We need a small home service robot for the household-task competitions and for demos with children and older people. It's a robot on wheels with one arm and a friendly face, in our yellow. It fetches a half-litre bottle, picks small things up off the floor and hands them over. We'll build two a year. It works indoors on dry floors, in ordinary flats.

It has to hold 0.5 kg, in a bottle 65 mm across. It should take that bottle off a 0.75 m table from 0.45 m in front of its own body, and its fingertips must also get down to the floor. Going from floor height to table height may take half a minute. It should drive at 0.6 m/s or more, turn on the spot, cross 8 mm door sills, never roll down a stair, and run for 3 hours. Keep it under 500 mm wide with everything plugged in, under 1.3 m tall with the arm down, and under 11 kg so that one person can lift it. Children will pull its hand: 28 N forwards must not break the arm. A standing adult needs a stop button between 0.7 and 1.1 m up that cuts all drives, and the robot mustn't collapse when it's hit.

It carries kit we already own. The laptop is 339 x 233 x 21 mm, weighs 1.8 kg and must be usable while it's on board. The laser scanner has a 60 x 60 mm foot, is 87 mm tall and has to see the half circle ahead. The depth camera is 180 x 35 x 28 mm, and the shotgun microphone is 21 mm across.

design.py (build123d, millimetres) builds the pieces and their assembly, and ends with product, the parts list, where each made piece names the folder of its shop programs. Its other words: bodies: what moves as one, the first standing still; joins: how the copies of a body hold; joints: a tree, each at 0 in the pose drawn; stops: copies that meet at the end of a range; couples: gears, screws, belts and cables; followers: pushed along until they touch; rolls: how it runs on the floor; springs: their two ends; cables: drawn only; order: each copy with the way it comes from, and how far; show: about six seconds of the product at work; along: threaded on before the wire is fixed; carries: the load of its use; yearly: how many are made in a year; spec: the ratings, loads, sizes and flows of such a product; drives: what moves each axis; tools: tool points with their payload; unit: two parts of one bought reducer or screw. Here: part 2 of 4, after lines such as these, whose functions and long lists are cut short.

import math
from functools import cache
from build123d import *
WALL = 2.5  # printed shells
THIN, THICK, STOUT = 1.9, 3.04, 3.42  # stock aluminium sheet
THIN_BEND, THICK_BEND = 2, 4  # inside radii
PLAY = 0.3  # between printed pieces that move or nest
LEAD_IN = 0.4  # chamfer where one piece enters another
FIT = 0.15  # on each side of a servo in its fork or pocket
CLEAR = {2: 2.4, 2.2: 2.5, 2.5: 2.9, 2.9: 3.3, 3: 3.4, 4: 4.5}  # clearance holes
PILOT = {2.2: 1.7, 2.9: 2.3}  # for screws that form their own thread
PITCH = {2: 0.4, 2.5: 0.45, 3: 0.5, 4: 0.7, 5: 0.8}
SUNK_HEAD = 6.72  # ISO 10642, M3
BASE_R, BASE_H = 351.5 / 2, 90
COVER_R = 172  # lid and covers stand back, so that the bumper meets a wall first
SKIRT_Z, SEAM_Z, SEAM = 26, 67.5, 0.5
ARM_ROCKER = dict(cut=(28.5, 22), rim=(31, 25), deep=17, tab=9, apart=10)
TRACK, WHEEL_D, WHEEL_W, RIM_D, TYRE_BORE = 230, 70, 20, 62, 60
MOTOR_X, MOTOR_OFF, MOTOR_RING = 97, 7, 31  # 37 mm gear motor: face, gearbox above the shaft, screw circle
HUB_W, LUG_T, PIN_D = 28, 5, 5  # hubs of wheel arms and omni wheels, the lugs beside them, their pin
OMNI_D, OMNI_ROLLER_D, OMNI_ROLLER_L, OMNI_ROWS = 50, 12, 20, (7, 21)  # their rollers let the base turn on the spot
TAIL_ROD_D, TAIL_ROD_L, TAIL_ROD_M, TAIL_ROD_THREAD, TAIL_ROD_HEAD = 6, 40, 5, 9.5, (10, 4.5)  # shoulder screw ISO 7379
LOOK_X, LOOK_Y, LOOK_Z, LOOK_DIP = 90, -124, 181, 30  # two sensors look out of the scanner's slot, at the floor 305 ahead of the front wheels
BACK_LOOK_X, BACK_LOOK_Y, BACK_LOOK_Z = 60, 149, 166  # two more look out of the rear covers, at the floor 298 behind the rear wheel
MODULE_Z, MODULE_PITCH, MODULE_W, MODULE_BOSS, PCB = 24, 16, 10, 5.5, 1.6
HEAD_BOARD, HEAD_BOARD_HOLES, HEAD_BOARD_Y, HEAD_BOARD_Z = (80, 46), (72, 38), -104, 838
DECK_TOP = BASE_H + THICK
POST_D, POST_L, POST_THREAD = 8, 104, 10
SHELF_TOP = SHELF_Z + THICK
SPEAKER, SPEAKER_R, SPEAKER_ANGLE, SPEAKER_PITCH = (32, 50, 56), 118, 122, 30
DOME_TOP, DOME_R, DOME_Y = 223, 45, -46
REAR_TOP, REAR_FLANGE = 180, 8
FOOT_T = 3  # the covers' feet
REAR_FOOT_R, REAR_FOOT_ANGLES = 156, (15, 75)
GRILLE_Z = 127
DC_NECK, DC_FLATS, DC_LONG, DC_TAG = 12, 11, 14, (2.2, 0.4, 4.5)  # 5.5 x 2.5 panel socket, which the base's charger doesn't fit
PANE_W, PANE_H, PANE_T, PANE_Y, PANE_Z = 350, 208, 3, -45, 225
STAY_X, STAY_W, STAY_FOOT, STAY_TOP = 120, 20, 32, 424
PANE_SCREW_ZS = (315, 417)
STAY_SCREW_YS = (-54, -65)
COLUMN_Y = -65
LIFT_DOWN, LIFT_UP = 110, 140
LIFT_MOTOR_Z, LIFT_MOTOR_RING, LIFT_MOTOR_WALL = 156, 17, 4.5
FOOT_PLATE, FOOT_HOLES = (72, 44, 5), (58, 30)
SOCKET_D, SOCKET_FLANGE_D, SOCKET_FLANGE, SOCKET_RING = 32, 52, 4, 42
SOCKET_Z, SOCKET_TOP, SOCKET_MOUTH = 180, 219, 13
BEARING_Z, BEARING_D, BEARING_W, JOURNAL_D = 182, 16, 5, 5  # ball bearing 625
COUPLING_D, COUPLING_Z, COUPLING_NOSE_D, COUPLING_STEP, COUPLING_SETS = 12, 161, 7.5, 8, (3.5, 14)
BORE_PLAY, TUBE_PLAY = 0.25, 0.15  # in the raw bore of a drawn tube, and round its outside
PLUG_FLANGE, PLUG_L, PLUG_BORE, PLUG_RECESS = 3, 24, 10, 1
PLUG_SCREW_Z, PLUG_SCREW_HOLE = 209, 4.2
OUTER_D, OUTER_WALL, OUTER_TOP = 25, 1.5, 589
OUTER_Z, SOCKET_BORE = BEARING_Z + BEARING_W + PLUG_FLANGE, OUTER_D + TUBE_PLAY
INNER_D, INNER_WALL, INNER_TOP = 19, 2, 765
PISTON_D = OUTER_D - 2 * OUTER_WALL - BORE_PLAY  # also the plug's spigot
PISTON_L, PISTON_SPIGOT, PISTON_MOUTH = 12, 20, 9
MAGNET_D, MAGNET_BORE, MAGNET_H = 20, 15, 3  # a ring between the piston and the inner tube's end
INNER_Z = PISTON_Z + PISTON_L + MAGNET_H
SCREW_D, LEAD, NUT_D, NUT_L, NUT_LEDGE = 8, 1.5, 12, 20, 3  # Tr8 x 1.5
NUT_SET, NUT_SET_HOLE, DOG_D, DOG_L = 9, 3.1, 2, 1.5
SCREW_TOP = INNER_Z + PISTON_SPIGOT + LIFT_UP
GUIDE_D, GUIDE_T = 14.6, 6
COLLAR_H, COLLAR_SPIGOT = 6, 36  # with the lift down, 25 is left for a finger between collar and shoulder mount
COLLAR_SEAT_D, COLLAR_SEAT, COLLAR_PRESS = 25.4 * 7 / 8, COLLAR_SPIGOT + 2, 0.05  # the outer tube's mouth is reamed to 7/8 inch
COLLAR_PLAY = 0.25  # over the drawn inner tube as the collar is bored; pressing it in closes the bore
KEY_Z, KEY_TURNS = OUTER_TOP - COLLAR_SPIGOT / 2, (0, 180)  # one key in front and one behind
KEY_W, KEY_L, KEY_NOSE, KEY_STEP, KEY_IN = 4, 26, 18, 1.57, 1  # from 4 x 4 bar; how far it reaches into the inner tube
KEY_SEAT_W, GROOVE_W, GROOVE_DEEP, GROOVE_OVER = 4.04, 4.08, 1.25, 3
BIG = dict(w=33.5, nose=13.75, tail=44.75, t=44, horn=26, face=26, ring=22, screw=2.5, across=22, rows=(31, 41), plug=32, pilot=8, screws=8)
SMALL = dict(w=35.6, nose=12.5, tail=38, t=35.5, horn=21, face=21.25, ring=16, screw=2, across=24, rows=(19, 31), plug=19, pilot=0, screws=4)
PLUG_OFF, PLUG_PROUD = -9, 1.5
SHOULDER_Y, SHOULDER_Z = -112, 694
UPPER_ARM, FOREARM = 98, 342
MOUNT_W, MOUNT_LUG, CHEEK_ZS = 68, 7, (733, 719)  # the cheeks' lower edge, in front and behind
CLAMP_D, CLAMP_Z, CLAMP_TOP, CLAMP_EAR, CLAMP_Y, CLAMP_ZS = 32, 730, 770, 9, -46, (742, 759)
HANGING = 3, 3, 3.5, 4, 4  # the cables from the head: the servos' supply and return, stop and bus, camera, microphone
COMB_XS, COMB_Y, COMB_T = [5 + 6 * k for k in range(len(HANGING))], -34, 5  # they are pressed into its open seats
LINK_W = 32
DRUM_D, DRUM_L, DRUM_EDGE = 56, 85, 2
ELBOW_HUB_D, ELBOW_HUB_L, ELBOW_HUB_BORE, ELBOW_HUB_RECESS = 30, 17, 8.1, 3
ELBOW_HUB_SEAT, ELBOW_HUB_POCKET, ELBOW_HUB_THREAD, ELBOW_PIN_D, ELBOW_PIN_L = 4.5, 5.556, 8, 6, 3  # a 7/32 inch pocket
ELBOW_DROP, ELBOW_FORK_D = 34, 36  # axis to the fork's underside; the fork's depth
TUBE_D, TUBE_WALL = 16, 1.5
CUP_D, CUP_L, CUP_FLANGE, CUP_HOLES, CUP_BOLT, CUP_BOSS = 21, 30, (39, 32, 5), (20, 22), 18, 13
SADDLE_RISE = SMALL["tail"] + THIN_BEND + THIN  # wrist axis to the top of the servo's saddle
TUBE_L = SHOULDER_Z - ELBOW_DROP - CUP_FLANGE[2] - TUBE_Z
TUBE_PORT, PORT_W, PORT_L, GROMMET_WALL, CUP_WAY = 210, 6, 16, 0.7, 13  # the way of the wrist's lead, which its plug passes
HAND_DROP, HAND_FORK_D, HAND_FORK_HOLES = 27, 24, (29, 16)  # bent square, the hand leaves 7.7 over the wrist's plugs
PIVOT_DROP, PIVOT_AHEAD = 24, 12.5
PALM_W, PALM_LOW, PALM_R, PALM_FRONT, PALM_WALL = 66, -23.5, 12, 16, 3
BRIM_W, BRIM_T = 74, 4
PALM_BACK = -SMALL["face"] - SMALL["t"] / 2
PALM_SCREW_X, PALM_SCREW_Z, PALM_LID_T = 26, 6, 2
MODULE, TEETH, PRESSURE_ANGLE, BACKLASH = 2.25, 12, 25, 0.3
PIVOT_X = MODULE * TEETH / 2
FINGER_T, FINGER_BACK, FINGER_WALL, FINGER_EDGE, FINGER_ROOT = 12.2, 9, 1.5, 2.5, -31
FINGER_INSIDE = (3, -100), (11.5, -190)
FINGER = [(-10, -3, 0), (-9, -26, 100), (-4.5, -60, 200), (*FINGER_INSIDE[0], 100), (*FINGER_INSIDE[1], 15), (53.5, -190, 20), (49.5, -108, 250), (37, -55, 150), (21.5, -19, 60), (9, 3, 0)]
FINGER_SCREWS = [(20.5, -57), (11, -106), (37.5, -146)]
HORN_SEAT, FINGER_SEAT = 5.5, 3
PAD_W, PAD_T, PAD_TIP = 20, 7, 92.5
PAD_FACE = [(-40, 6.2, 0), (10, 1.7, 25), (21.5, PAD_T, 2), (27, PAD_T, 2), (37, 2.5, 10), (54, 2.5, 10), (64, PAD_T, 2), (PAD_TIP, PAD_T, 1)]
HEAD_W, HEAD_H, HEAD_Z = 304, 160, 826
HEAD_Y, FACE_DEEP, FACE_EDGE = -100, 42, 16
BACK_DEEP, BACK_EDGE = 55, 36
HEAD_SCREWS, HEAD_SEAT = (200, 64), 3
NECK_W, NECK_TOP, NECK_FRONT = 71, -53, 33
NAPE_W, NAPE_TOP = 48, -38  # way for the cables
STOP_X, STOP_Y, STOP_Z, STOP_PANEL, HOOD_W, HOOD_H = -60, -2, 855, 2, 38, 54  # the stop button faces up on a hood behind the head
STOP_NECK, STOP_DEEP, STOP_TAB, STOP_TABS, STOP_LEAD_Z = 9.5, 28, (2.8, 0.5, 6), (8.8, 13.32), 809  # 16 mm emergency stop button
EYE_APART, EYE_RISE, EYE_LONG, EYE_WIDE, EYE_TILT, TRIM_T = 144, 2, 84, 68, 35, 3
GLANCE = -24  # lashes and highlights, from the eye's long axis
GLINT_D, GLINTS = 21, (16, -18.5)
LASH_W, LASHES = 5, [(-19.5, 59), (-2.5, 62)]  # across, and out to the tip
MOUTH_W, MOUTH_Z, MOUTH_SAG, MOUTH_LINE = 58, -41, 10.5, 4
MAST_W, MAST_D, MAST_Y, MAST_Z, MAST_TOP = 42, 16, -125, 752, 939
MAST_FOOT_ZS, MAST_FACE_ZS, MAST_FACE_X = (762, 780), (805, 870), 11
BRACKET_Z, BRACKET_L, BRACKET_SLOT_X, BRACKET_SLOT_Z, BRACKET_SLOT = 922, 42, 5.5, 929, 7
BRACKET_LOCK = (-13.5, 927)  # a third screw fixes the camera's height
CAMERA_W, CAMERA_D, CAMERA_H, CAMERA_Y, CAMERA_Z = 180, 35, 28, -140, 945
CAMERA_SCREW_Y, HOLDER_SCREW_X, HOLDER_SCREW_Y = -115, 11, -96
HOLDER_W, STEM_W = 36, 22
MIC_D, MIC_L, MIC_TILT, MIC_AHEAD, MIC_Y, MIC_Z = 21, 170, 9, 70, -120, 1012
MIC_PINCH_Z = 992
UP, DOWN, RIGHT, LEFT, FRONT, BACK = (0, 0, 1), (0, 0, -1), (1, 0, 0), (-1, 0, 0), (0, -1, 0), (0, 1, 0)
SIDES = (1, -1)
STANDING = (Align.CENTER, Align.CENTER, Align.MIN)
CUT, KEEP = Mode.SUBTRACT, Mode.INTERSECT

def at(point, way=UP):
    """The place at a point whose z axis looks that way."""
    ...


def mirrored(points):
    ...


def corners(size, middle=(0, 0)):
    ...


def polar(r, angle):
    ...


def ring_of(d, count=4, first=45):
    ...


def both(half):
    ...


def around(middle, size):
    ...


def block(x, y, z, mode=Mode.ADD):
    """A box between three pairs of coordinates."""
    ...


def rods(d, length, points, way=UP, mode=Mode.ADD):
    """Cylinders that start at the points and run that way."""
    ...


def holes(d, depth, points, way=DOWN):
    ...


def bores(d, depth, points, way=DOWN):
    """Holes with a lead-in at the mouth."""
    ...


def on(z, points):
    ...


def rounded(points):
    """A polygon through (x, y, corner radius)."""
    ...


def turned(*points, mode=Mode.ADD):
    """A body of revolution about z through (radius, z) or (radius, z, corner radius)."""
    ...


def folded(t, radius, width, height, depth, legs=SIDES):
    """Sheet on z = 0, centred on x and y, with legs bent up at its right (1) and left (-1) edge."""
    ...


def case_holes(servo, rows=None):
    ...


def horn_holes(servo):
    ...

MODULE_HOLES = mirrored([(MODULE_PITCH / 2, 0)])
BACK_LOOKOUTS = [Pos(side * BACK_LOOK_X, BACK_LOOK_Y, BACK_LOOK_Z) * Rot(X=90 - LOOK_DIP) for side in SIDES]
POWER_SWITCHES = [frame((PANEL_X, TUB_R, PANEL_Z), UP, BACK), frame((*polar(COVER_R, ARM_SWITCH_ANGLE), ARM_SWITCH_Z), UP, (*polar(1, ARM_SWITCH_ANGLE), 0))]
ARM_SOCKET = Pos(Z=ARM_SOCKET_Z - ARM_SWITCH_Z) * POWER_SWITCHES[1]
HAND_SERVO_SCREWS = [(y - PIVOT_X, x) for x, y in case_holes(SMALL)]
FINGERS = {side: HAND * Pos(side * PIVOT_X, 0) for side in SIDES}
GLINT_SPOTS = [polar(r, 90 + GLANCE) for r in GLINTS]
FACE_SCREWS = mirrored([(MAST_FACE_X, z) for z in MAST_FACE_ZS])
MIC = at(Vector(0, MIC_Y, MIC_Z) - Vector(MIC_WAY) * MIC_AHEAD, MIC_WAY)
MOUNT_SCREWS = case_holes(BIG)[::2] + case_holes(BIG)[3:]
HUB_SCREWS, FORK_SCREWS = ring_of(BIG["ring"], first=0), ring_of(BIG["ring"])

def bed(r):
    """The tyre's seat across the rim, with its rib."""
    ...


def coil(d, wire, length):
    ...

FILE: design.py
@cache
def make_right_rear_cover():
    inside = COVER_R - WALL
    with BuildPart() as cover:
        turned((inside, BASE_H), (COVER_R, BASE_H), (COVER_R, REAR_TOP, 5), (COVER_R - REAR_FLANGE, REAR_TOP), (COVER_R - REAR_FLANGE, REAR_TOP - WALL), (inside, REAR_TOP - WALL, 5 - WALL))
        block((PLAY, COVER_R), (DOME_Y + SEAM, COVER_R), (BASE_H, REAR_TOP), KEEP)
        with Locations(*[Rot(Z=angle) for angle in REAR_FOOT_ANGLES]):
            block((REAR_FOOT_R - 6, inside + 1), both(7), (DECK_TOP, DECK_TOP + FOOT_T))
            holes(CLEAR[3], FOOT_T, [(REAR_FOOT_R, 0, DECK_TOP)], UP)
        low, high = [tuple((BACK_LOOKOUTS[0] * Pos(0, y, 0)).position)[1:] for y in both(MODULE_W / 2)]
        for dx, _ in MODULE_HOLES:  # lugs for the sensor that sees the floor behind; they end inside the wall
            x = BACK_LOOK_X + dx
            wall = math.sqrt((COVER_R - WALL / 2)**2 - x**2)
            with BuildSketch(Plane.YZ.offset(x)):
                Polygon(low, (wall, low[1] - (wall - low[0]) * math.tan(math.radians(LOOK_DIP))), (wall, high[1]), high, align=None)
            extrude(amount=MODULE_BOSS / 2, both=True)
        with Locations(BACK_LOOKOUTS[0]):
            holes(PILOT[2.2], 6.5, on(0, MODULE_HOLES))
            block(both(5), both(MODULE_W / 2), (-22, 0), CUT)  # it looks out here
    return cover.part


def make_left_rear_cover():
    with BuildPart() as cover:
        add(make_right_rear_cover())
        mirror(about=Plane.YZ, mode=Mode.REPLACE)
        with BuildSketch(Plane(at((*polar(COVER_R - 10, SPEAKER_ANGLE), GRILLE_Z), (*polar(1, SPEAKER_ANGLE), 0)))):  # speaker grille
            with GridLocations(7, 7, 6, 6):
                Circle(2)
        extrude(amount=12, mode=CUT)
        with Locations(POWER_SWITCHES[1]):  # flat seat and cut-out for the arm's switch
            (x, y), (rim_x, rim_y) = ARM_ROCKER["cut"], ARM_ROCKER["rim"]
            block(both(rim_x / 2 + 3), both(rim_y / 2 + 2), (-WALL, 0))
            block(both(rim_x / 2), both(rim_y / 2), (-2 * WALL, -WALL), CUT)
            block(both(x / 2), both(y / 2), (-WALL, 0), CUT)
        with Locations(ARM_SOCKET):  # flat seat and hole for the arm pack's charging socket
            rods(20, WALL + 0.5, [(0, 0, 0)], DOWN)
            holes(DC_NECK + PLAY, 2 * WALL, [(0, 0, 0)])
    return cover.part


def make_laptop_cover():
    with BuildPart() as pane:
        with BuildSketch():
            with Locations((0, PANE_H / 2)):
                RectangleRounded(PANE_W, PANE_H, 2)
            with Locations(*mirrored([(STAY_X, z - PANE_Z) for z in PANE_SCREW_ZS])):
                Circle(CLEAR[3] / 2 + 0.2, mode=CUT)
        extrude(amount=PANE_T)
    return pane.part


STAY_MIDDLE = PANE_Y + PANE_T + THICK - STAY_FOOT / 2
STAY_TAPS = [(STAY_FOOT / 2, 0, z - SHELF_TOP) for z in PANE_SCREW_ZS]


def make_cover_stay():
    with BuildPart() as stay:
        folded(THICK, THICK_BEND, STAY_FOOT, STAY_TOP - SHELF_TOP, STAY_W, legs=[1])
        holes(CLEAR[3], THICK, [(y - STAY_MIDDLE, 0, THICK) for y in STAY_SCREW_YS])
        holes(3, THICK, STAY_TAPS, LEFT)
    return stay.part


# ---------------------------------------------------------------- lift


def make_column_foot():
    """Drawn on the deck's top. It carries the lift motor, and the socket through the shelf."""
    wall, shaft = LIFT_MOTOR_Z - DECK_TOP, SOCKET_D / 2 + 3
    with BuildPart() as foot:
        with BuildSketch():
            RectangleRounded(*FOOT_PLATE[:2], 6)
        extrude(amount=FOOT_PLATE[2])
        turned((0, 0), (shaft - 3, 0), (shaft - 3, wall - 6), (shaft, wall), (shaft, POST_L - 16), (SOCKET_FLANGE_D / 2, POST_L - 9), (SOCKET_FLANGE_D / 2, POST_L), (0, POST_L))
        bores(25, wall, [(0, 0, 0)], UP)
        bores(12.2, LIFT_MOTOR_WALL, [(0, 0, wall)], UP)  # the gearbox's boss
        bores(SOCKET_D + PLAY, POST_L - wall - LIFT_MOTOR_WALL, [(0, 0, POST_L)])
        holes(CLEAR[2.5], LIFT_MOTOR_WALL, on(wall, ring_of(LIFT_MOTOR_RING)), UP)
        holes(CLEAR[3], FOOT_PLATE[2], on(0, corners(FOOT_HOLES)), UP)
        holes(5, 8, on(POST_L, ring_of(SOCKET_RING)))
        block((0, shaft + 1), both(5), (wall + LIFT_MOTOR_WALL, SOCKET_Z - DECK_TOP), CUT)  # way for the key to the coupling
        block(both(7), (0, shaft), (FOOT_PLATE[2], 20), CUT)  # way for the motor's lead
    return foot.part


def plug_screws(d, zero=0):
    """Where the two screws through socket and outer tube meet a diameter, and their way in."""
    return [((x * d / 2, y * d / 2, PLUG_SCREW_Z - zero), (-x, -y, 0)) for x, y, _ in (RIGHT, FRONT)]


def make_column_socket():
    r, flange, seat = SOCKET_D / 2, SOCKET_FLANGE_D / 2, BEARING_Z + BEARING_W
    with BuildPart() as socket:
        turned((0, SOCKET_Z), (r - 0.5, SOCKET_Z), (r, SOCKET_Z + 0.5), (r, SHELF_TOP), (flange, SHELF_TOP), (flange, SHELF_TOP + SOCKET_FLANGE), (r, SHELF_TOP + SOCKET_FLANGE), (r, SOCKET_TOP - 0.5), (r - 0.5, SOCKET_TOP), (0, SOCKET_TOP))
        tube, ring = SOCKET_BORE / 2, BEARING_D / 2
        turned((0, SOCKET_Z), (SOCKET_MOUTH / 2, SOCKET_Z), (SOCKET_MOUTH / 2, BEARING_Z), (ring, BEARING_Z), (ring, seat - 0.3), (ring + 0.3, seat), (tube, seat), (tube, SOCKET_TOP - 0.5), (tube + 0.5, SOCKET_TOP), (0, SOCKET_TOP), mode=CUT)
        holes(CLEAR[4], SOCKET_FLANGE, on(SHELF_TOP, ring_of(SOCKET_RING)), UP)
        for point, way in plug_screws(SOCKET_D):
            holes(PLUG_SCREW_HOLE, SOCKET_D / 2, [point], way)
    return socket.part


PLUG_FLANGE_D = OUTER_D - 0.2


def make_tube_plug():
    """Holds the bearing's outer ring down, takes the outer tube's screws, and ends the lift's way down."""
    flange, r, bore, mouth = PLUG_FLANGE_D / 2, PISTON_D / 2, PLUG_BORE / 2, SOCKET_MOUTH / 2
    with BuildPart() as plug:
        turned((mouth, -PLUG_FLANGE), (flange, -PLUG_FLANGE), (flange, 0), (r, 0), (r, PLUG_L - 0.5), (r - 0.5, PLUG_L), (bore, PLUG_L), (bore, PLUG_RECESS - PLUG_FLANGE), (mouth, PLUG_RECESS - PLUG_FLANGE))
        for point, way in plug_screws(PISTON_D, OUTER_Z):
            holes(4, r - 3, [point], way)
    return plug.part


COUPLING_L, COUPLING_NOSE, COUPLING_BORES = BEARING_Z - COUPLING_Z, 3, (4.03, JOURNAL_D + 0.03)


def make_coupling():
    with BuildPart() as coupling:
        rods(COUPLING_D, COUPLING_L - COUPLING_NOSE, [(0, 0, 0)])
        rods(COUPLING_NOSE_D, COUPLING_L, [(0, 0, 0)])  # bears on the inner ring only
        bores(COUPLING_BORES[0], COUPLING_STEP, [(0, 0, 0)], UP)
        bores(COUPLING_BORES[1], COUPLING_L - COUPLING_STEP, [(0, 0, COUPLING_L)])
        holes(3, COUPLING_D / 2, [(COUPLING_D / 2, 0, z) for z in COUPLING_SETS], LEFT)
    return coupling.part


OUTER_L = OUTER_TOP - OUTER_Z
KEY_SEAT = around(KEY_Z - OUTER_Z, KEY_NOSE)
KEY_WINDOW = around(KEY_Z - OUTER_TOP, KEY_L + 0.3)
GROOVE_ENDS = KEY_Z - KEY_L / 2 - LIFT_UP - GROOVE_OVER - INNER_Z, INNER_TOP + GROOVE_OVER - INNER_Z


def keyway(d, ends, width, deep, turns=(0,)):
    """A slot with round ends along the front of a tube, and turned from there about its axis."""
    for turn in turns:
        with BuildSketch(Plane.XZ.rotated((0, 0, turn)).offset(d / 2)) as slot:
            with Locations((0, sum(ends) / 2)):
                SlotCenterToCenter(ends[1] - ends[0], width, rotation=90)
        extrude(slot.sketch, -deep, mode=CUT)


def make_outer_tube():
    with BuildPart() as tube:
        add(coil(OUTER_D, OUTER_WALL, OUTER_L))
        holes(COLLAR_SEAT_D, COLLAR_SEAT, [(0, 0, OUTER_L)])
        keyway(OUTER_D, KEY_SEAT, KEY_SEAT_W, OUTER_D / 2, KEY_TURNS)
        for point, way in plug_screws(OUTER_D, OUTER_Z):
            holes(PLUG_SCREW_HOLE, OUTER_D / 2, [point], way)
    return tube.part


def make_key():
    """Two of them keep the head from twisting. The nose fills the outer tube's slot, and the toes lie against that tube's wall, which keeps it 0.25 off the groove's floor."""
    with BuildPart() as key:
        block(both(KEY_W / 2), (0, KEY_W), both(KEY_L / 2))
        for side in SIDES:
            block(both(KEY_W / 2), (KEY_W - KEY_STEP, KEY_W), (side * KEY_NOSE / 2, side * KEY_L / 2), CUT)
    return key.part


def make_inner_tube():
    with BuildPart() as tube:
        add(coil(INNER_D, INNER_WALL, INNER_TOP - INNER_Z))
        keyway(INNER_D, GROOVE_ENDS, GROOVE_W, GROOVE_DEEP, KEY_TURNS)
        holes(3, INNER_D, [(INNER_D / 2, 0, NUT_SET)], LEFT)
    return tube.part


PISTON_TOP, PISTON_SPIGOT_D, NUT_SEAT_D = PISTON_L + MAGNET_H + PISTON_SPIGOT, INNER_D - 2 * INNER_WALL - BORE_PLAY, NUT_D + 0.1


def make_piston():
    r, spigot, seat = PISTON_D / 2, PISTON_SPIGOT_D / 2, NUT_SEAT_D / 2
    with BuildPart() as piston:
        turned((seat, LEAD_IN), (seat + LEAD_IN, 0), (r - 0.5, 0), (r, 0.5), (r, PISTON_L), (spigot, PISTON_L), (spigot, PISTON_TOP - 0.5), (spigot - 0.5, PISTON_TOP), (PISTON_MOUTH / 2, PISTON_TOP), (PISTON_MOUTH / 2, PISTON_TOP - NUT_LEDGE), (seat, PISTON_TOP - NUT_LEDGE))
        holes(NUT_SET_HOLE, INNER_D, [(INNER_D / 2, 0, PISTON_L + MAGNET_H + NUT_SET)], LEFT)
    return piston.part


def make_screw_guide():
    """Steadies the screw's tip in the inner tube, and ends the lift's way up."""
    r = GUIDE_D / 2
    with BuildPart() as guide:
        turned((CLEAR[4] / 2, 0), (r, 0), (r, GUIDE_T - 1), (r - 1, GUIDE_T), (CLEAR[4] / 2, GUIDE_T))
    return guide.part


COLLAR_BORE, COLLAR_SPIGOT_D = INNER_D + COLLAR_PLAY, COLLAR_SEAT_D + COLLAR_PRESS


def make_collar():
    """Pressed into the outer tube, it guides the inner one and takes the arm's side load. The keys pass through it."""
    r, spigot, bore = OUTER_D / 2, COLLAR_SPIGOT_D / 2, COLLAR_BORE / 2
    with BuildPart() as collar:
        turned((bore + LEAD_IN, -COLLAR_SPIGOT), (spigot - LEAD_IN, -COLLAR_SPIGOT), (spigot, LEAD_IN - COLLAR_SPIGOT), (spigot, 0), (r, 0), (r, COLLAR_H - 1), (r - 1, COLLAR_H), (bore, COLLAR_H), (bore, LEAD_IN - COLLAR_SPIGOT))
        keyway(OUTER_D, KEY_WINDOW, GROOVE_W, r, KEY_TURNS)
    return collar.part


def make_shoulder_mount():
    """Clamps the inner tube, and carries the shoulder servo and the mast."""
    back, roof, cheek = SHOULDER_Y + BIG["w"] / 2, SHOULDER_Z + BIG["tail"], BIG["t"] / 2 + FIT
    tenon, front, lintel = MAST_Y + THIN, SHOULDER_Y - 17, SHOULDER_Z + BIG["plug"] + 8
    with BuildPart() as mount:
        with BuildSketch(Plane.YZ):
            add(rounded([(front, CHEEK_ZS[0], 3), (SHOULDER_Y + 8, CHEEK_ZS[1], 3), (back + 6, CHEEK_ZS[1], 3), (back + 6, MAST_Z, 0), (front, MAST_Z, 2)]))
        extrude(amount=MOUNT_W / 2, both=True)
        with BuildSketch(Plane.XY.offset(SHOULDER_Z)):  # the servo's pocket, with a lead-in
            Polygon((cheek + 1, front), (cheek, front + 1), (cheek, back), (-cheek, back), (-cheek, front + 1), (-cheek - 1, front), align=None)
        extrude(amount=BIG["tail"], mode=CUT)
        block(both(cheek), (back, back + 6), (SHOULDER_Z, lintel), CUT)  # room for the servo's plug
        with BuildSketch(Plane.XY.offset(MAST_Z)):
            with Locations((0, tenon + 7)):
                RectangleRounded(MAST_W - 2 * THIN - PLAY, 14, THIN_BEND + 0.5)
        extrude(amount=MAST_FOOT_ZS[1] + 9 - MAST_Z)
        with BuildSketch(Plane.YZ):  # web from the tenon to the clamp
            Polygon((back + 1, lintel), (COLUMN_Y, lintel), (COLUMN_Y, CLAMP_TOP), (tenon + 13, CLAMP_TOP), (tenon + 13, roof + 1), (back + 1, roof + 1), align=None)
        extrude(amount=10, both=True)
        rods(CLAMP_D, CLAMP_TOP - CLAMP_Z, [(0, COLUMN_Y, CLAMP_Z)])
        block(both(CLAMP_EAR), (COLUMN_Y, CLAMP_Y + 6), (CLAMP_Z, CLAMP_TOP))
        with BuildSketch(Plane.XY.offset(CLAMP_Z)):  # cable comb
            with Locations(((COMB_XS[0] + COMB_XS[-1]) / 2, COMB_Y - 3)):
                RectangleRounded(COMB_XS[-1] - COMB_XS[0] + 8, 13, 1)
            for x, d in zip(COMB_XS, HANGING):
                with Locations((x, COMB_Y)):
                    Circle(d / 2 + 0.05, mode=CUT)
                    Rectangle(0.8 * d, 5, align=(Align.CENTER, Align.MIN), mode=CUT)
        extrude(amount=COMB_T)
        bores(INNER_D + TUBE_PLAY, INNER_TOP - CLAMP_Z, [(0, COLUMN_Y, CLAMP_Z)], UP)
        block(both(1), (COLUMN_Y - INNER_D / 2, COMB_Y), (CLAMP_Z, CLAMP_TOP), CUT)  # slit
        block(both(KEY_W / 2 - 0.1), around(COLUMN_Y - INNER_D / 2, 2), (CLAMP_Z + 1, INNER_TOP))  # rib in the tube's keyway
        holes(CLEAR[4], 2 * CLAMP_EAR, [(CLAMP_EAR, CLAMP_Y, z) for z in CLAMP_ZS], LEFT)
        for side in SIDES:
            holes(9.5, 10, [(side * CLAMP_EAR, CLAMP_Y, z) for z in CLAMP_ZS], (side, 0, 0))
            seats = [(side * (BIG["t"] / 2 + MOUNT_LUG), SHOULDER_Y + x, SHOULDER_Z + y) for x, y in MOUNT_SCREWS]
            holes(CLEAR[2.5], MOUNT_LUG, seats, (-side, 0, 0))
            holes(5.2, MOUNT_LUG, seats, (side, 0, 0))
        holes(5, 8, [(0, tenon, z) for z in MAST_FOOT_ZS], BACK)
    return mount.part


# ---------------------------------------------------------------- arm


def make_arm_plate():
    """Drawn about the shoulder's axis, with the elbow at -y."""
    with BuildPart() as plate:
        with BuildSketch():
            Circle(LINK_W / 2)
            Rectangle(LINK_W, UPPER_ARM - DRUM_D / 2 + 1, align=(Align.CENTER, Align.MAX))
            with Locations((0, -UPPER_ARM)):
                Circle(DRUM_D / 2 + 1, mode=CUT)
            Circle(BIG["pilot"] / 2 + 0.1, mode=CUT)
            with Locations(*horn_holes(BIG), *[(x, y - UPPER_ARM) for x, y in case_holes(BIG)]):
                Circle(CLEAR[2.5] / 2, mode=CUT)
            with Locations((0, -31)):
                SlotOverall(24, 14, rotation=90, mode=CUT)
        extrude(amount=THICK)
    return plate.part


def drum_lug(side):
    """The tongue that lies between the elbow servo and an arm plate."""
    z = side * BIG["t"] / 2, side * BIG["face"]
    block(both(LINK_W / 2), (DRUM_D / 2 - WALL - 3, BIG["rows"][1] + 5), z)
    holes(CLEAR[2.5], abs(z[1] - z[0]), on(z[0], case_holes(BIG)), (0, 0, side))


def make_drum():
    r, end, bore = DRUM_D / 2, DRUM_L / 2, ELBOW_HUB_D / 2 + 1
    with BuildPart() as drum:
        turned((r - WALL, WALL - end), (r, WALL - end), (r, end, DRUM_EDGE), (bore, end), (bore, end - WALL), (r - WALL, end - WALL))
        block(both(BIG["w"] / 2 + PLAY), (0, r), (-end, BIG["t"] / 2), CUT)  # the servo's tail comes out here
        drum_lug(1)
    return drum.part


def make_drum_cap():
    r, end, bore = DRUM_D / 2, DRUM_L / 2, ELBOW_HUB_D / 2 + 1
    with BuildPart() as cap:
        turned((r - WALL - 1, WALL - end), (r, WALL - end), (r, -BIG["t"] / 2), (r - WALL - 1, -BIG["t"] / 2))  # closes the drum's notch
        block(both(BIG["w"] / 2), (0, r), both(end), KEEP)
        turned((bore, -end), (r, -end, DRUM_EDGE), (r, WALL - end), (r - WALL - PLAY, WALL - end), (r - WALL - PLAY, WALL + 4 - end), (r - 2 * WALL, WALL + 4 - end), (r - 2 * WALL, WALL - end), (bore, WALL - end))
        drum_lug(-1)
    return cap.part


def make_elbow_hub():
    """Screwed to a horn before the fork comes; its pin then leads the fork to its place."""
    r, pin, end = ELBOW_HUB_D / 2, ELBOW_PIN_D / 2, ELBOW_HUB_L + ELBOW_PIN_L
    with BuildPart() as hub:
        turned((0, 0), (r - LEAD_IN, 0), (r, LEAD_IN), (r, ELBOW_HUB_L - 2 * LEAD_IN), (r - 2 * LEAD_IN, ELBOW_HUB_L), (pin, ELBOW_HUB_L), (pin, end - LEAD_IN), (pin - LEAD_IN, end), (0, end))
        bores(ELBOW_HUB_BORE, ELBOW_HUB_RECESS, [(0, 0, 0)], UP)  # sits on the horn's pilot
        holes(CLEAR[2.5], ELBOW_HUB_SEAT, on(0, HUB_SCREWS), UP)
        holes(ELBOW_HUB_POCKET, ELBOW_HUB_L, on(ELBOW_HUB_SEAT, HUB_SCREWS), UP)
        holes(3, ELBOW_HUB_THREAD, on(ELBOW_HUB_L, FORK_SCREWS))
        holes(3 - PITCH[3], ELBOW_HUB_THREAD + 2, on(ELBOW_HUB_L, FORK_SCREWS))
    return hub.part


def fork(t, radius, inside, drop, depth, eye, screw, screws, web_holes):
    """A U of sheet whose two cheeks are screwed on at a servo's horn and idler."""
    with BuildPart() as bent:
        folded(t, radius, 2 * (inside + FIT + t), drop + depth / 2, depth)
        with BuildSketch(Plane.YZ):
            Rectangle(depth, drop, align=(Align.CENTER, Align.MIN))
            with Locations((0, drop)):
                Circle(depth / 2)
                Circle(eye / 2, mode=CUT)
            with Locations(*[(y, drop + z) for y, z in screws]):
                Circle(CLEAR[screw] / 2, mode=CUT)
        extrude(amount=inside + FIT + t, both=True, mode=KEEP)
        holes(CLEAR[3], t, on(t, corners(web_holes)))
    return bent.part


def make_elbow_fork():
    x, mouth = ELBOW_PIN_D / 2 + 0.1, ELBOW_DROP + ELBOW_FORK_D / 2
    with BuildPart() as slotted:
        add(fork(STOUT, THICK_BEND, BIG["face"] + ELBOW_HUB_L, ELBOW_DROP, ELBOW_FORK_D, 2 * x, 3, FORK_SCREWS, CUP_HOLES))
        with BuildSketch(Plane.YZ):  # open slots for the hubs' pins
            Polygon((-x, ELBOW_DROP), (x, ELBOW_DROP), (x, mouth - 3), (x + 2, mouth), (-x - 2, mouth), (-x, mouth - 3), align=None)
        extrude(amount=DRUM_L, both=True, mode=CUT)
    return slotted.part


def make_hand_fork():
    return fork(THIN, THIN_BEND, SMALL["face"], HAND_DROP, HAND_FORK_D, 6.4, SMALL["screw"], horn_holes(SMALL), HAND_FORK_HOLES)


def make_wrist_saddle():
    width = SMALL["t"] + 2 * (FIT + THIN)
    with BuildPart() as saddle:
        folded(THIN, THIN_BEND, width, SADDLE_RISE - SMALL["rows"][0] + 4, CUP_FLANGE[1])
        holes(CLEAR[2.5], width, [(width / 2, y, SADDLE_RISE - z) for y, z in case_holes(SMALL)], LEFT)
        holes(CLEAR[3], THIN, on(THIN, corners(CUP_HOLES)))
        holes(CUP_WAY + 3, THIN, [(0, 0, THIN)])
    return saddle.part


def make_tube_socket():
    flat = CUP_D / 2 - 0.5
    with BuildPart() as cup:
        with BuildSketch():
            RectangleRounded(*CUP_FLANGE[:2], 6)
        extrude(amount=CUP_FLANGE[2])
        turned((0, 0), (CUP_D / 2, 0), (CUP_D / 2, CUP_L, 1), (0, CUP_L))
        rods(8, CUP_BOSS, [(0, 0, CUP_BOLT)], LEFT)
        bore = (TUBE_D + PLAY) / 2
        turned((0, CUP_FLANGE[2]), (bore, CUP_FLANGE[2]), (bore, CUP_L - 0.6), (bore + 0.6, CUP_L), (0, CUP_L), mode=CUT)
        holes(4, CUP_FLANGE[2], on(0, corners(CUP_HOLES)), UP)
        holes(CUP_WAY, CUP_FLANGE[2], [(0, 0, 0)], UP)
        holes(4, CUP_BOSS, [(0, 0, CUP_BOLT)], LEFT)
        holes(CLEAR[3], CUP_D, [(0, CUP_D / 2, CUP_BOLT)], FRONT)
        for side in SIDES:
            holes(7, 2, [(0, side * flat, CUP_BOLT)], (0, side, 0))
    return cup.part

TUBE_BOLT_D, TUBE_BOLTS = 3.1, (CUP_BOLT - CUP_FLANGE[2], TUBE_L - CUP_BOLT + CUP_FLANGE[2])
PORT_ENDS, PORT_DEEP = around(TUBE_PORT, PORT_L - PORT_W), 3


def make_forearm_tube():
    with BuildPart() as tube:
        add(coil(TUBE_D, TUBE_WALL, TUBE_L))
        holes(TUBE_BOLT_D, TUBE_D, [(0, TUBE_D / 2, z) for z in TUBE_BOLTS], FRONT)
        keyway(TUBE_D, PORT_ENDS, PORT_W, PORT_DEEP)
    return tube.part


# ---------------------------------------------------------------- hand

BRIM = PIVOT_DROP - BRIM_T
PALM_FORK_SCREWS = [(x, PIVOT_DROP, z - PIVOT_AHEAD) for x, z in corners(HAND_FORK_HOLES)]
PALM_COVER_SCREWS = [(side * PALM_SCREW_X, PIVOT_DROP, PALM_SCREW_Z) for side in SIDES]
PALM_LID_SCREWS = HAND_SERVO_SCREWS[2:]
BULKHEAD = SMALL["t"] / 2 - SMALL["face"]


def palm_outline(inset=0):
    x, low, r = PALM_W / 2 - inset, PALM_LOW + inset, PALM_R - inset
    return rounded([(-x, BRIM, 0), (-x, low, r), (x, low, r), (x, BRIM, 0)])


def make_palm():
    with BuildPart() as palm:
        extrude(Pos(Z=PALM_BACK) * palm_outline(), BULKHEAD + PALM_WALL - PALM_BACK)
        extrude(Pos(Z=PALM_BACK) * palm_outline(PALM_WALL), BULKHEAD - PALM_BACK, mode=CUT)
        with BuildSketch(Plane.XZ.offset(-BRIM)):
            with Locations((0, (PALM_BACK - PALM_LID_T + PALM_FRONT + 1) / 2)):
                RectangleRounded(BRIM_W, PALM_FRONT + 1 - PALM_BACK + PALM_LID_T, 4)
        extrude(amount=-BRIM_T)
        bores(SMALL["horn"] + 1.5, PALM_WALL, [(-PIVOT_X, 0, BULKHEAD)], UP)
        bores(4.1, PALM_WALL, [(PIVOT_X, 0, BULKHEAD + PALM_WALL)])
        holes(CLEAR[2.5], PALM_WALL, on(BULKHEAD, HAND_SERVO_SCREWS), UP)
        holes(5.2, PALM_WALL, on(BULKHEAD + PALM_WALL / 2, HAND_SERVO_SCREWS), UP)
        holes(4, BRIM_T + 1, PALM_FORK_SCREWS, FRONT)
        holes(CLEAR[2.2], BRIM_T, PALM_COVER_SCREWS, FRONT)
        block(around(SMALL["plug"] - PIVOT_X, 13), (BRIM, PIVOT_DROP), around(PLUG_OFF - SMALL["face"], 8), CUT)  # window over the servo's plug
    return palm.part


def make_palm_cover():
    back, inside = BULKHEAD + PALM_WALL + 0.2, FINGER_T + PLAY
    with BuildPart() as cover:
        extrude(Pos(Z=back) * palm_outline(), PALM_FRONT - back)
        fillet(cover.faces().sort_by(Axis.Z)[-1].edges().filter_by(lambda e: e.center().Y < BRIM - 1), 3)
        block(both(PALM_W / 2 - PALM_WALL), (PALM_LOW, BRIM), (back, inside), CUT)
        block(both(PALM_W / 2), (PALM_LOW, 0), (back, inside), CUT)  # the fingers swing out here
        for x, _, z in PALM_COVER_SCREWS:
            block(around(x + math.copysign(0.5, x), 8), (BRIM - 8, BRIM), (z - 3.5, inside))
        holes(PILOT[2.2], 7, [(x, BRIM, z) for x, _, z in PALM_COVER_SCREWS], FRONT)
        bores(4.1, 2.3, [(PIVOT_X, 0, inside)], UP)
    return cover.part


def make_palm_lid():
    with BuildPart() as lid:
        extrude(Pos(Z=PALM_BACK - PALM_LID_T) * palm_outline(), PALM_LID_T)
        holes(CLEAR[2.5], PALM_LID_T, on(PALM_BACK, PALM_LID_SCREWS))
    return lid.part


def tooth():
    """One involute tooth on +x, with parallel flanks from its base circle to below its root."""
    base, tip, root = PIVOT_X * math.cos(math.radians(PRESSURE_ANGLE)), PIVOT_X + MODULE, PIVOT_X - 1.5 * MODULE
    involute = lambda r: math.tan(math.acos(base / r)) - math.acos(base / r)
    half = lambda r: math.degrees((math.pi * MODULE - BACKLASH) / (4 * PIVOT_X) + involute(PIVOT_X) - involute(r))
    foot = polar(base, half(base))[1]
    with BuildSketch() as outline:
        with BuildLine():
            for side in SIDES:
                Line((root, side * foot), polar(base, side * half(base)))
                ThreePointArc(*[polar(r, side * half(r)) for r in (base, PIVOT_X, tip)])
            Line(polar(tip, half(tip)), polar(tip, -half(tip)))
            Line((root, foot), (root, -foot))
        make_face()
    return outline.sketch


def finger_outline(side, inset=0, below=20):
    with BuildSketch() as outline:
        add(rounded([(side * x, y, r) for x, y, r in FINGER[::side]]))
        if inset:
            offset(amount=-inset)
        with Locations((0, below)):
            Rectangle(200, 300, align=(Align.CENTER, Align.MAX), mode=KEEP)
    return outline.sketch


def finger_half(side, deep, below):
    """One shell of a finger, from z = 0 to deep, with its rounded edge, its room and the posts for three screws."""
    way, screws = (0, 0, math.copysign(1, deep)), [(side * x, y, 0) for x, y in FINGER_SCREWS]
    with BuildPart() as half:
        extrude(finger_outline(side, below=below), abs(deep), dir=way)
        rim = half.faces().sort_by(Axis.Z)[-1 if deep > 0 else 0].edges()
        fillet(rim - rim.sort_by(Axis.Y)[-1:], FINGER_EDGE)
        extrude(finger_outline(side, FINGER_WALL, FINGER_ROOT - FINGER_WALL), abs(deep) - FINGER_WALL, dir=way, mode=CUT)
        rods(7.5, abs(deep) - FINGER_WALL / 2, screws, way)
    return half.part


def finger(side, count):
    """The front shell with its hub and a sector of teeth that faces the other finger."""
    screws = [(side * x, y) for x, y in FINGER_SCREWS]
    with BuildPart() as shell:
        add(finger_half(side, FINGER_T, 20))
        with BuildSketch():
            Circle(PIVOT_X - 1.25 * MODULE)
            with Locations(*[Rot(Z=90 + side * 90 + (k - (count - 1) / 2) * 360 / TEETH) for k in range(count)]):
                add(tooth())
        extrude(amount=FINGER_T)
        holes(CLEAR[2.2], FINGER_SEAT, on(0, screws), UP)
        holes(4.6, FINGER_T, on(FINGER_SEAT, screws), UP)
    return shell.part


def make_white_finger():
    with BuildPart() as driven:
        add(finger(-1, 3))
        rods(6.5, FINGER_T, on(0, horn_holes(SMALL)))
        holes(CLEAR[2], HORN_SEAT, on(0, horn_holes(SMALL)), UP)
        holes(4.3, FINGER_T, on(HORN_SEAT, horn_holes(SMALL)), UP)
    return driven.part


def make_black_finger():
    with BuildPart() as follower:
        add(finger(1, 4))
        bores(4 + PLAY, FINGER_T, [(0, 0, 0)], UP)
    return follower.part


def finger_back(side):
    with BuildPart() as back:
        add(finger_half(side, -FINGER_BACK, FINGER_ROOT))
        holes(PILOT[2.2], FINGER_BACK - 1.5, [(side * x, y, 0) for x, y in FINGER_SCREWS])
    return back.part


def make_white_finger_back():
    return finger_back(-1)


def make_black_finger_back():
    return finger_back(1)


def make_finger_pad():
    """Drawn on the black finger, whose inside it lines as far as round the tip."""
    start, end = map(Vector, FINGER_INSIDE)
    along = (end - start).normalized()
    out = along.cross(Vector(UP))
    with BuildPart() as pad:
        with BuildSketch():
            add(rounded([(*tuple(start + along * u + out * v)[:2], r) for u, v, r in [*PAD_FACE, (PAD_TIP, -8, 0), (PAD_FACE[0][0], -8, 0)]]))
            add(finger_outline(1), mode=CUT)
        extrude(amount=PAD_W)
    return pad.part


def pad_place(side):
    return FINGERS[side] * Pos(Z=(FINGER_T - FINGER_BACK) / 2) * Rot(Y=90 - 90 * side) * Pos(Z=-PAD_W / 2)


# ---------------------------------------------------------------- head


def head_body(deep, edge, inset=0):
    """Half of the head from its parting on z = 0 to deep, or the room in it."""
    with BuildPart() as body:
        with BuildSketch():
            Ellipse(HEAD_H / 2 - inset, HEAD_W / 2 - inset, rotation=90)
        extrude(amount=deep - math.copysign(inset, deep))
        fillet(body.faces().sort_by(Axis.Z)[-1 if deep > 0 else 0].edges(), edge - inset)
    return body.part


def neck_opening():
    block(both(NECK_W / 2), (-HEAD_H, NECK_TOP), (-BACK_DEEP, NECK_FRONT), CUT)


@cache
def make_right_face():
    posts = corners(HEAD_SCREWS)[::2]
    mast, mast_posts = HEAD_Y - MAST_Y, [(x, z - HEAD_Z) for x, z in FACE_SCREWS[::2]]
    board, board_posts = HEAD_Y - HEAD_BOARD_Y, corners(HEAD_BOARD_HOLES, (0, HEAD_BOARD_Z - HEAD_Z))[::2]
    with BuildPart() as face:
        add(head_body(FACE_DEEP, FACE_EDGE))
        add(head_body(FACE_DEEP, FACE_EDGE, WALL), mode=CUT)
        for inset, deep in ((WALL - 1, 4), (WALL + PLAY, -4)):  # lip that locates the head's back
            with BuildSketch():
                Ellipse(HEAD_H / 2 - inset, HEAD_W / 2 - inset, rotation=90)
                Ellipse(HEAD_H / 2 - WALL - 2, HEAD_W / 2 - WALL - 2, rotation=90, mode=CUT)
            extrude(amount=deep)
        block(both(WALL), both(HEAD_H / 2 - FACE_EDGE), (FACE_DEEP - 10, FACE_DEEP - 1))  # gluing flange
        rods(8, FACE_DEEP - 1, on(0, posts))
        rods(8, FACE_DEEP - 1 - mast, on(mast, mast_posts))
        rods(7, FACE_DEEP - 1 - board, on(board, board_posts))
        holes(PILOT[2.9], 13, on(0, posts) + on(mast, mast_posts) + on(board, board_posts), UP)
        block((0, HEAD_W), both(HEAD_H), both(HEAD_H), KEEP)
        neck_opening()
        block(both(MAST_W / 2 + PLAY), (HEAD_H / 2 - 10, HEAD_H), (-10, mast + PLAY), CUT)
    return face.part


def make_left_face():
    with BuildPart() as face:
        add(make_right_face())
        mirror(about=Plane.YZ, mode=Mode.REPLACE)
    return face.part


def hood(inset):
    """What carries the stop button, or the room in it. It is open below."""
    top, button = STOP_Z - HEAD_Z, HEAD_Y - STOP_Y
    root = -BACK_DEEP if inset else WALL - BACK_DEEP
    with BuildPart() as body:
        with BuildSketch(Plane.XZ.offset(HOOD_H - top)):
            with Locations((STOP_X, button)):
                Circle(HOOD_W / 2 - inset)
                Rectangle(HOOD_W - 2 * inset, root - button, align=(Align.CENTER, Align.MIN))
        extrude(amount=(STOP_PANEL if inset else 0) - HOOD_H)
    return body.part


def make_head_back():
    with BuildPart() as room:
        add(head_body(-BACK_DEEP, BACK_EDGE, WALL))
        holes(10.5, BACK_DEEP, on(0, corners(HEAD_SCREWS)))
        for x in around(STOP_X, HOOD_W - WALL):  # ribs behind the hood
            block(around(x, WALL), both(HEAD_H), (-BACK_DEEP, 14 - BACK_DEEP), CUT)
    with BuildPart() as back:
        add(head_body(-BACK_DEEP, BACK_EDGE))
        add(hood(0))
        add(room.part, mode=CUT)
        add(hood(WALL), mode=CUT)
        holes(16.2, STOP_PANEL, [(STOP_X, STOP_Z - HEAD_Z, HEAD_Y - STOP_Y)], FRONT)  # 16 mm panel hole
        holes(13, WALL, [(STOP_X, STOP_LEAD_Z - HEAD_Z, -BACK_DEEP)], UP)  # way for the button's lead and its plug
        holes(CLEAR[2.9], HEAD_SEAT, on(0, corners(HEAD_SCREWS)))
        holes(7, BACK_DEEP, on(-HEAD_SEAT, corners(HEAD_SCREWS)))
        neck_opening()
        block(both(NAPE_W / 2), (-HEAD_H, NAPE_TOP), (-BACK_DEEP, 0), CUT)
    return back.part


def make_eye():
    with BuildPart() as eye:
        with BuildSketch():
            Ellipse(EYE_WIDE / 2, EYE_LONG / 2)
            for across, tip in LASHES:
                with Locations(Rot(Z=GLANCE) * Pos(across, tip - 20)):
                    SlotOverall(40, LASH_W, rotation=90)
            with Locations(*GLINT_SPOTS):
                Circle(GLINT_D / 2 + 0.1, mode=CUT)
        extrude(amount=TRIM_T)
    return eye.part


def make_highlight():
    with BuildPart() as disc:
        Cylinder(GLINT_D / 2, TRIM_T, align=STANDING)
    return disc.part


def make_mouth():
    with BuildPart() as mouth:
        with BuildSketch():
            with BuildLine(mode=Mode.PRIVATE) as smile:
                ThreePointArc((-MOUTH_W / 2, 0), (0, -MOUTH_SAG), (MOUTH_W / 2, 0))
            SlotArc(smile.line.edge(), MOUTH_LINE)
        extrude(amount=TRIM_T)
    return mouth.part


MAST_MIDDLE = (MAST_Z + MAST_TOP) / 2
BRACKET_SCREWS = [*mirrored([(BRACKET_SLOT_X, BRACKET_SLOT_Z)]), BRACKET_LOCK]
BRACKET_MIDDLE = MAST_Y - THIN + BRACKET_L / 2


def make_mast():
    with BuildPart() as mast:
        folded(THIN, THIN_BEND, MAST_W, MAST_D, MAST_TOP - MAST_Z)
        for d, points in ((CLEAR[4], [(0, z) for z in MAST_FOOT_ZS]), (CLEAR[3], FACE_SCREWS + BRACKET_SCREWS)):
            holes(d, THIN, [(-x, z - MAST_MIDDLE, THIN) for x, z in points])
    return mast.part


def make_camera_bracket():
    """Drawn upside down: the camera sits on z = 0, and the slotted leg is at +x."""
    with BuildPart() as bracket:
        folded(THIN, THIN_BEND, BRACKET_L, CAMERA_Z - BRACKET_Z, MAST_W, legs=[1])
        with BuildSketch(Plane.YZ.offset(BRACKET_L / 2)):
            with Locations(*[(x, CAMERA_Z - z - BRACKET_SLOT / 2) for x, z in BRACKET_SCREWS[:2]]):
                SlotCenterToCenter(BRACKET_SLOT, CLEAR[3], rotation=90)
            with Locations((-BRACKET_LOCK[0], CAMERA_Z - BRACKET_LOCK[1])):
                Circle(CLEAR[3] / 2)
        extrude(amount=-THIN, mode=CUT)
        holes(6.6, THIN, [(BRACKET_MIDDLE - CAMERA_SCREW_Y, 0, THIN)])  # 1/4-20 tripod screw
        holes(CLEAR[2.9], THIN, [(BRACKET_MIDDLE - HOLDER_SCREW_Y, side * HOLDER_SCREW_X, THIN) for side in SIDES])
    return bracket.part


def make_microphone_holder():
    """A saddle over the camera, a stem, and a slit ring that a screw draws onto the microphone."""
    top, rear = CAMERA_Z + CAMERA_H + PLAY, CAMERA_Y + CAMERA_D + PLAY
    with BuildPart() as holder:
        with BuildSketch(Plane.XZ.offset(-CAMERA_Y + PLAY + 3)):
            add(rounded([(-HOLDER_W / 2, top + 3, 8), (-HOLDER_W / 2, CAMERA_Z + 5, 12), (HOLDER_W / 2, CAMERA_Z + 5, 12), (HOLDER_W / 2, top + 3, 8)]))
        extrude(amount=-CAMERA_D - 10)
        block(both(HOLDER_W), (CAMERA_Y - PLAY, rear), (CAMERA_Z, top), CUT)
        block(both(HOLDER_SCREW_X + 5), (rear, HOLDER_SCREW_Y + 5), (CAMERA_Z, CAMERA_Z + 16))
        with BuildSketch(Plane.XY.offset(top)):
            with Locations((0, MIC_Y)):
                RectangleRounded(STEM_W, 18, 3)
        extrude(amount=MIC_PINCH_Z + 5 - top)
        block(both(5), around(MIC_Y, 18), (top, MIC_Z))
        with Locations(MIC):
            rods(MIC_D + 5, 26, [(0, 0, MIC_AHEAD - 13)])
            holes(MIC_D + 0.1, MIC_L, [(0, 0, 0)], UP)
            bores(MIC_D + 0.1, 1, [(0, 0, MIC_AHEAD + 13)])
        block((-1, 1), around(MIC_Y, 32), (top + 5, MIC_Z), CUT)
        holes(CLEAR[3], STEM_W, [(STEM_W / 2, MIC_Y, MIC_PINCH_Z)], LEFT)
        holes(PILOT[2.9], 13, on(CAMERA_Z, mirrored([(HOLDER_SCREW_X, HOLDER_SCREW_Y)])), UP)
    return holder.part


# ---------------------------------------------------------------- standard parts


def hex_socket(d, z, depth):
    with BuildSketch(Plane.XY.offset(z)) as key:
        RegularPolygon(d / 2, 6, major_radius=False)
    extrude(key.sketch, -depth, mode=CUT)


def make_cap_screw(d, length):
    """ISO 4762"""
    head, key = {2: (3.8, 1.5), 2.5: (4.5, 2), 3: (5.5, 2.5), 4: (7, 3)}[d]
    with BuildPart() as screw:
        turned((0, -length), (d / 2, -length), (d / 2, 0), (head / 2, 0), (head / 2, 0.9 * d), (head / 2 - 0.1 * d, d), (0, d))
        hex_socket(key, d, 0.55 * d)
    return screw.part


def make_button_screw(d, length):
    """ISO 7380, and its like in 1/4-20"""
    head, high, key = {2.5: (4.7, 1.4, 1.5), 3: (5.7, 1.65, 2), 4: (7.6, 2.2, 2.5), 6.35: (11.1, 3.35, 4)}[d]
    with BuildPart() as screw:
        turned((0, -length), (d / 2, -length), (d / 2, 0), (head / 2, 0), (head / 2, 0.15 * high), (0.44 * head, 0.45 * high), (0.24 * head, high), (0, high))
        hex_socket(key, high, 0.6 * high)
    return screw.part


def make_sunk_screw(length):
    """ISO 10642, M3"""
    with BuildPart() as screw:
        turned((0, -length), (1.5, -length), (1.5, 1.5 - SUNK_HEAD / 2), (SUNK_HEAD / 2, 0), (0, 0))
        hex_socket(2, 0, 1.1)
    return screw.part


def make_tapping_screw(d, length):
    head, high = {2.2: (4.2, 1.8), 2.9: (5.5, 2.4)}[d]
    with BuildPart() as screw:
        turned((0, -length), (0.1 * d, -length), (d / 2, 0.8 * d - length), (d / 2, 0), (head / 2, 0), (head / 2, 0.55 * high), (0.33 * head, high), (0, high))
        for x, y in ((d / 2, 0.3), (0.3, d / 2)):
            block(both(x), both(y), (0.4 * high, high), CUT)
    return screw.part


def make_set_screw(d, length, dog=0):
    """ISO 4026; with a dog point, ISO 4028"""
    tip = [(DOG_D / 2, -length), (DOG_D / 2, dog - length), (d / 2, dog - length)] if dog else [(0.38 * d, -length), (d / 2, 0.12 * d - length)]
    with BuildPart() as screw:
        turned((0, -length), *tip, (d / 2, 0), (0, 0))
        hex_socket(d / 2, 0, 1.5)
    return screw.part


def make_shoulder_screw():
    """4 x 6, M3"""
    with BuildPart() as screw:
        turned((0, -7), (1.5, -7), (1.5, 0), (2, 0), (2, 6), (3.5, 6), (3.5, 9), (0, 9))
        hex_socket(2, 9, 1.5)
    return screw.part


def make_fork_screw():
    """ISO 7379"""
    (head, high), r, neck = TAIL_ROD_HEAD, TAIL_ROD_D / 2, 3 * PITCH[TAIL_ROD_M]
    with BuildPart() as screw:
        turned((0, 0), (r, 0), (r, TAIL_ROD_L), (head / 2, TAIL_ROD_L), (head / 2, TAIL_ROD_L + high, 0.4), (0, TAIL_ROD_L + high))
        rods(TAIL_ROD_M - 1.1, neck, [(0, 0, 0)], DOWN)
        rods(TAIL_ROD_M, TAIL_ROD_THREAD - neck, [(0, 0, -neck)], DOWN)
        hex_socket(3, TAIL_ROD_L + high, 2.4)
    return screw.part


def make_nut(d, lock=False):
    """ISO 4032; with a nylon collar, ISO 10511; M8 x 1 and M12 x 1 are the sockets' panel nuts"""
    across, high = {3: (5.5, 2.4), 4: (7, 3.2), 8: (10, 2), 12: (14, 4.3)}[d]
    with BuildPart() as nut:
        with BuildSketch():
            RegularPolygon(across / 2, 6, major_radius=False)
        extrude(amount=high)
        if lock:
            turned((0, high), (0.47 * across, high), (0.47 * across, d + 1, 0.4), (0, d + 1))
        holes(d, d + 1, [(0, 0, 0)], UP)
    return nut.part


def make_insert(d, length):
    with BuildPart() as insert:
        turned((d / 2, 0), (d / 2, -length), (d / 2 + 0.5, -length), (d / 2 + 0.5, 0))
    return insert.part


def make_standoff(d, length, across):
    """Male-female, with a stud as long as its hexagon"""
    undercut = 1.5 * PITCH[d]
    with BuildPart() as standoff:
        Cylinder(0.59 * across, length, align=STANDING)
        chamfer(standoff.edges().filter_by(GeomType.CIRCLE), 0.08 * across)
        with BuildSketch():
            RegularPolygon(across / 2, 6, major_radius=False, rotation=30)
        extrude(amount=length, mode=KEEP)
        holes(d, length - 1.5, [(0, 0, length)])
        rods(d - 1.3 * PITCH[d], undercut, [(0, 0, 0)], DOWN)
        rods(d, length - undercut, [(0, 0, -undercut)], DOWN)
        chamfer(standoff.edges().group_by(Axis.Z)[0], 0.6 * PITCH[d])
    return standoff.part


def make_e_clip():
    """DIN 6799, size 4"""
    with BuildPart() as clip:
        with BuildSketch():
            Circle(4.5)
            Circle(2, mode=CUT)
            Rectangle(5, 3.4, align=(Align.MIN, Align.CENTER), mode=CUT)
        extrude(amount=0.7)
    return clip.part


def make_dowel(d, length):
    """ISO 2338"""
    with BuildPart() as pin:
        Cylinder(d / 2, length, align=STANDING)
        chamfer(pin.edges().filter_by(GeomType.CIRCLE), LEAD_IN)
    return pin.part


def make_bearing_inner():
    return coil(8.5, (8.5 - JOURNAL_D) / 2, BEARING_W)


def make_bearing_outer():
    return coil(BEARING_D, (BEARING_D - 8.6) / 2, BEARING_W)


# ---------------------------------------------------------------- bought units


def make_servo_case(servo):
    """The horn is at +z and the tail at +y. Motor, gears, encoder and driver are inside."""
    x, nose, tail, half = servo["w"] / 2, servo["nose"], servo["tail"], servo["t"] / 2
    outline = [(x - 7, -nose), (x, 7 - nose), (x, tail - 4), (x - 4, tail)]
    with BuildPart() as case:
        with BuildSketch():
            Polygon(*outline, *[(-a, b) for a, b in outline[::-1]], align=None)
        extrude(amount=half, both=True)
        chamfer(case.edges().filter_by(Plane.XY), 0.6)
        for side in SIDES:
            holes(2.5, 6, on(side * half, case_holes(servo)), (0, 0, -side))
            holes(8.1, 5, [(0, 0, side * half)], (0, 0, -side))
            block((side * (x - 3), side * x), around(servo["plug"], 11), around(PLUG_OFF, 5), CUT)
            block((side * (x - 0.4), side * x), (7 - nose, tail - 4), around(half - 11, 0.6), CUT)  # joint of the gear case
    return case.part


def make_servo_horn(servo):
    """Also the idler, which runs in a ball bearing on the other side."""
    half, face = servo["t"] / 2, servo["face"]
    with BuildPart() as horn:
        turned((0, half - 4.9), (4, half - 4.9), (4, half + 0.3), (servo["horn"] / 2, half + 0.3), (servo["horn"] / 2, face - LEAD_IN), (servo["horn"] / 2 - LEAD_IN, face), (0, face))
        if servo["pilot"]:
            rods(servo["pilot"], 2, [(0, 0, face)])
        holes(servo["screw"], face - half, on(face, ring_of(servo["ring"], 8)))
    return horn.part


def make_servo_plugs(servo):
    """The two three-way bus plugs."""
    x = servo["w"] / 2
    with BuildPart() as plugs:
        for side in SIDES:
            block((side * (x - 3), side * (x + PLUG_PROUD)), around(servo["plug"], 11), around(PLUG_OFF, 5))
    return plugs.part


def make_wheel_motor():
    """37 mm spur gear motor with encoder; the shaft is on z, and the gearbox's face on z = 0."""
    with BuildPart() as motor:
        for d, length in ((37, 22), (34.5, 53), (14, 66)):  # gearbox, can, encoder magnet
            rods(d, length, [(0, -MOTOR_OFF, 0)], DOWN)
        rods(32.5, PCB, [(0, -MOTOR_OFF, -55.5)], DOWN)
        block(both(7.5), around(-MOTOR_OFF - 11, 6), (-62.5, -55.5))  # six-way plug
        rods(12, 6, [(0, 0, 0)])
        holes(6.06, 12, [(0, 0, 6)])
        holes(3, 4, [(x, y - MOTOR_OFF, 0) for x, y in ring_of(MOTOR_RING, 6, 30)])
    return motor.part


def make_wheel_motor_shaft():
    with BuildPart() as shaft:
        turned((0, -5.9), (3, -5.9), (3, 20.5), (2.5, 21), (0, 21))
        block(both(3), (2.5, 3), (9, 21), CUT)
    return shaft.part


def make_tyre():
    with BuildPart() as tyre:
        turned((WHEEL_D / 2, 0, 1.5), (WHEEL_D / 2, WHEEL_W, 1.5), *bed(TYRE_BORE / 2)[::-1])
        for z in (5, 14):
            turned((WHEEL_D / 2 - 1, z), (WHEEL_D / 2, z), (WHEEL_D / 2, z + 1), (WHEEL_D / 2 - 1, z + 1), mode=CUT)
    return tyre.part


def omni_rollers(grow):
    """Two rows of four barrels on their axles, which together fill the wheel's circle."""
    r, axle, half = OMNI_D / 2 + grow, (OMNI_D - OMNI_ROLLER_D) / 2, OMNI_ROLLER_L / 2 + grow
    with BuildPart() as barrel:
        with BuildSketch(Plane.XZ):
            with Locations((-axle, 0)):
                Circle(r)
            Rectangle(OMNI_ROLLER_D, 2 * half, align=(Align.MIN, Align.CENTER), mode=KEEP)
        revolve(axis=Axis.Z)
        Cylinder(1.2, OMNI_ROLLER_L + 5)
    with BuildPart() as rollers:
        with Locations(*[Rot(Z=90 * k + 45 * row) * at((axle, 0, z), BACK) for row, z in enumerate(OMNI_ROWS) for k in range(4)]):
            add(barrel.part)
    return rollers.part


def make_omni_wheel():
    with BuildPart() as spider:
        rods(OMNI_D - 4, HUB_W - 8, [(0, 0, 4)])
        rods(12, HUB_W, [(0, 0, 0)])
        add(omni_rollers(0.4), mode=CUT)
        for z, way in ((0, UP), (HUB_W, DOWN)):
            bores(PIN_D + 0.1, HUB_W / 2, [(0, 0, z)], way)
    return spider.part


def make_omni_wheel_rollers():
    return omni_rollers(0)


def make_lift_motor():
    """22 mm planetary gear motor with encoder; the gearbox's face is on z = 0."""
    with BuildPart() as motor:
        turned((0, -60), (9.9, -60), (9.9, -50), (10.9, -50), (10.9, -18), (11, -18), (11, 0), (6, 0), (6, 2), (0, 2))
        holes(4.2, 6, [(0, 0, 2)])
        holes(2.5, 4, on(0, ring_of(LIFT_MOTOR_RING)))
    return motor.part


def make_lift_motor_shaft():
    with BuildPart() as shaft:
        turned((0, -3.9), (2, -3.9), (2, 11.6), (1.6, 12), (0, 12))
        block((1.5, 2), both(2), (4, 12), CUT)
    return shaft.part


def make_lead_screw():
    end, shoulder = COUPLING_Z + COUPLING_STEP + 1, BEARING_Z + BEARING_W
    with BuildPart() as screw:
        turned((0, end), (JOURNAL_D / 2 - 0.4, end), (JOURNAL_D / 2, end + 0.4), (JOURNAL_D / 2, shoulder), (SCREW_D / 2, shoulder), (SCREW_D / 2, SCREW_TOP), (0, SCREW_TOP))
        block((2, 3), both(3), (end, end + 8), CUT)
        holes(4, 10, [(0, 0, SCREW_TOP)])
    return screw.part


def make_lead_nut():
    with BuildPart() as nut:
        add(coil(NUT_D, (NUT_D - SCREW_D) / 2 - 0.05, NUT_L))
        holes(DOG_D + 0.2, NUT_D, [(NUT_D / 2, 0, NUT_SET + NUT_L + NUT_LEDGE - PISTON_SPIGOT)], LEFT)  # for the set screws' points
    return nut.part
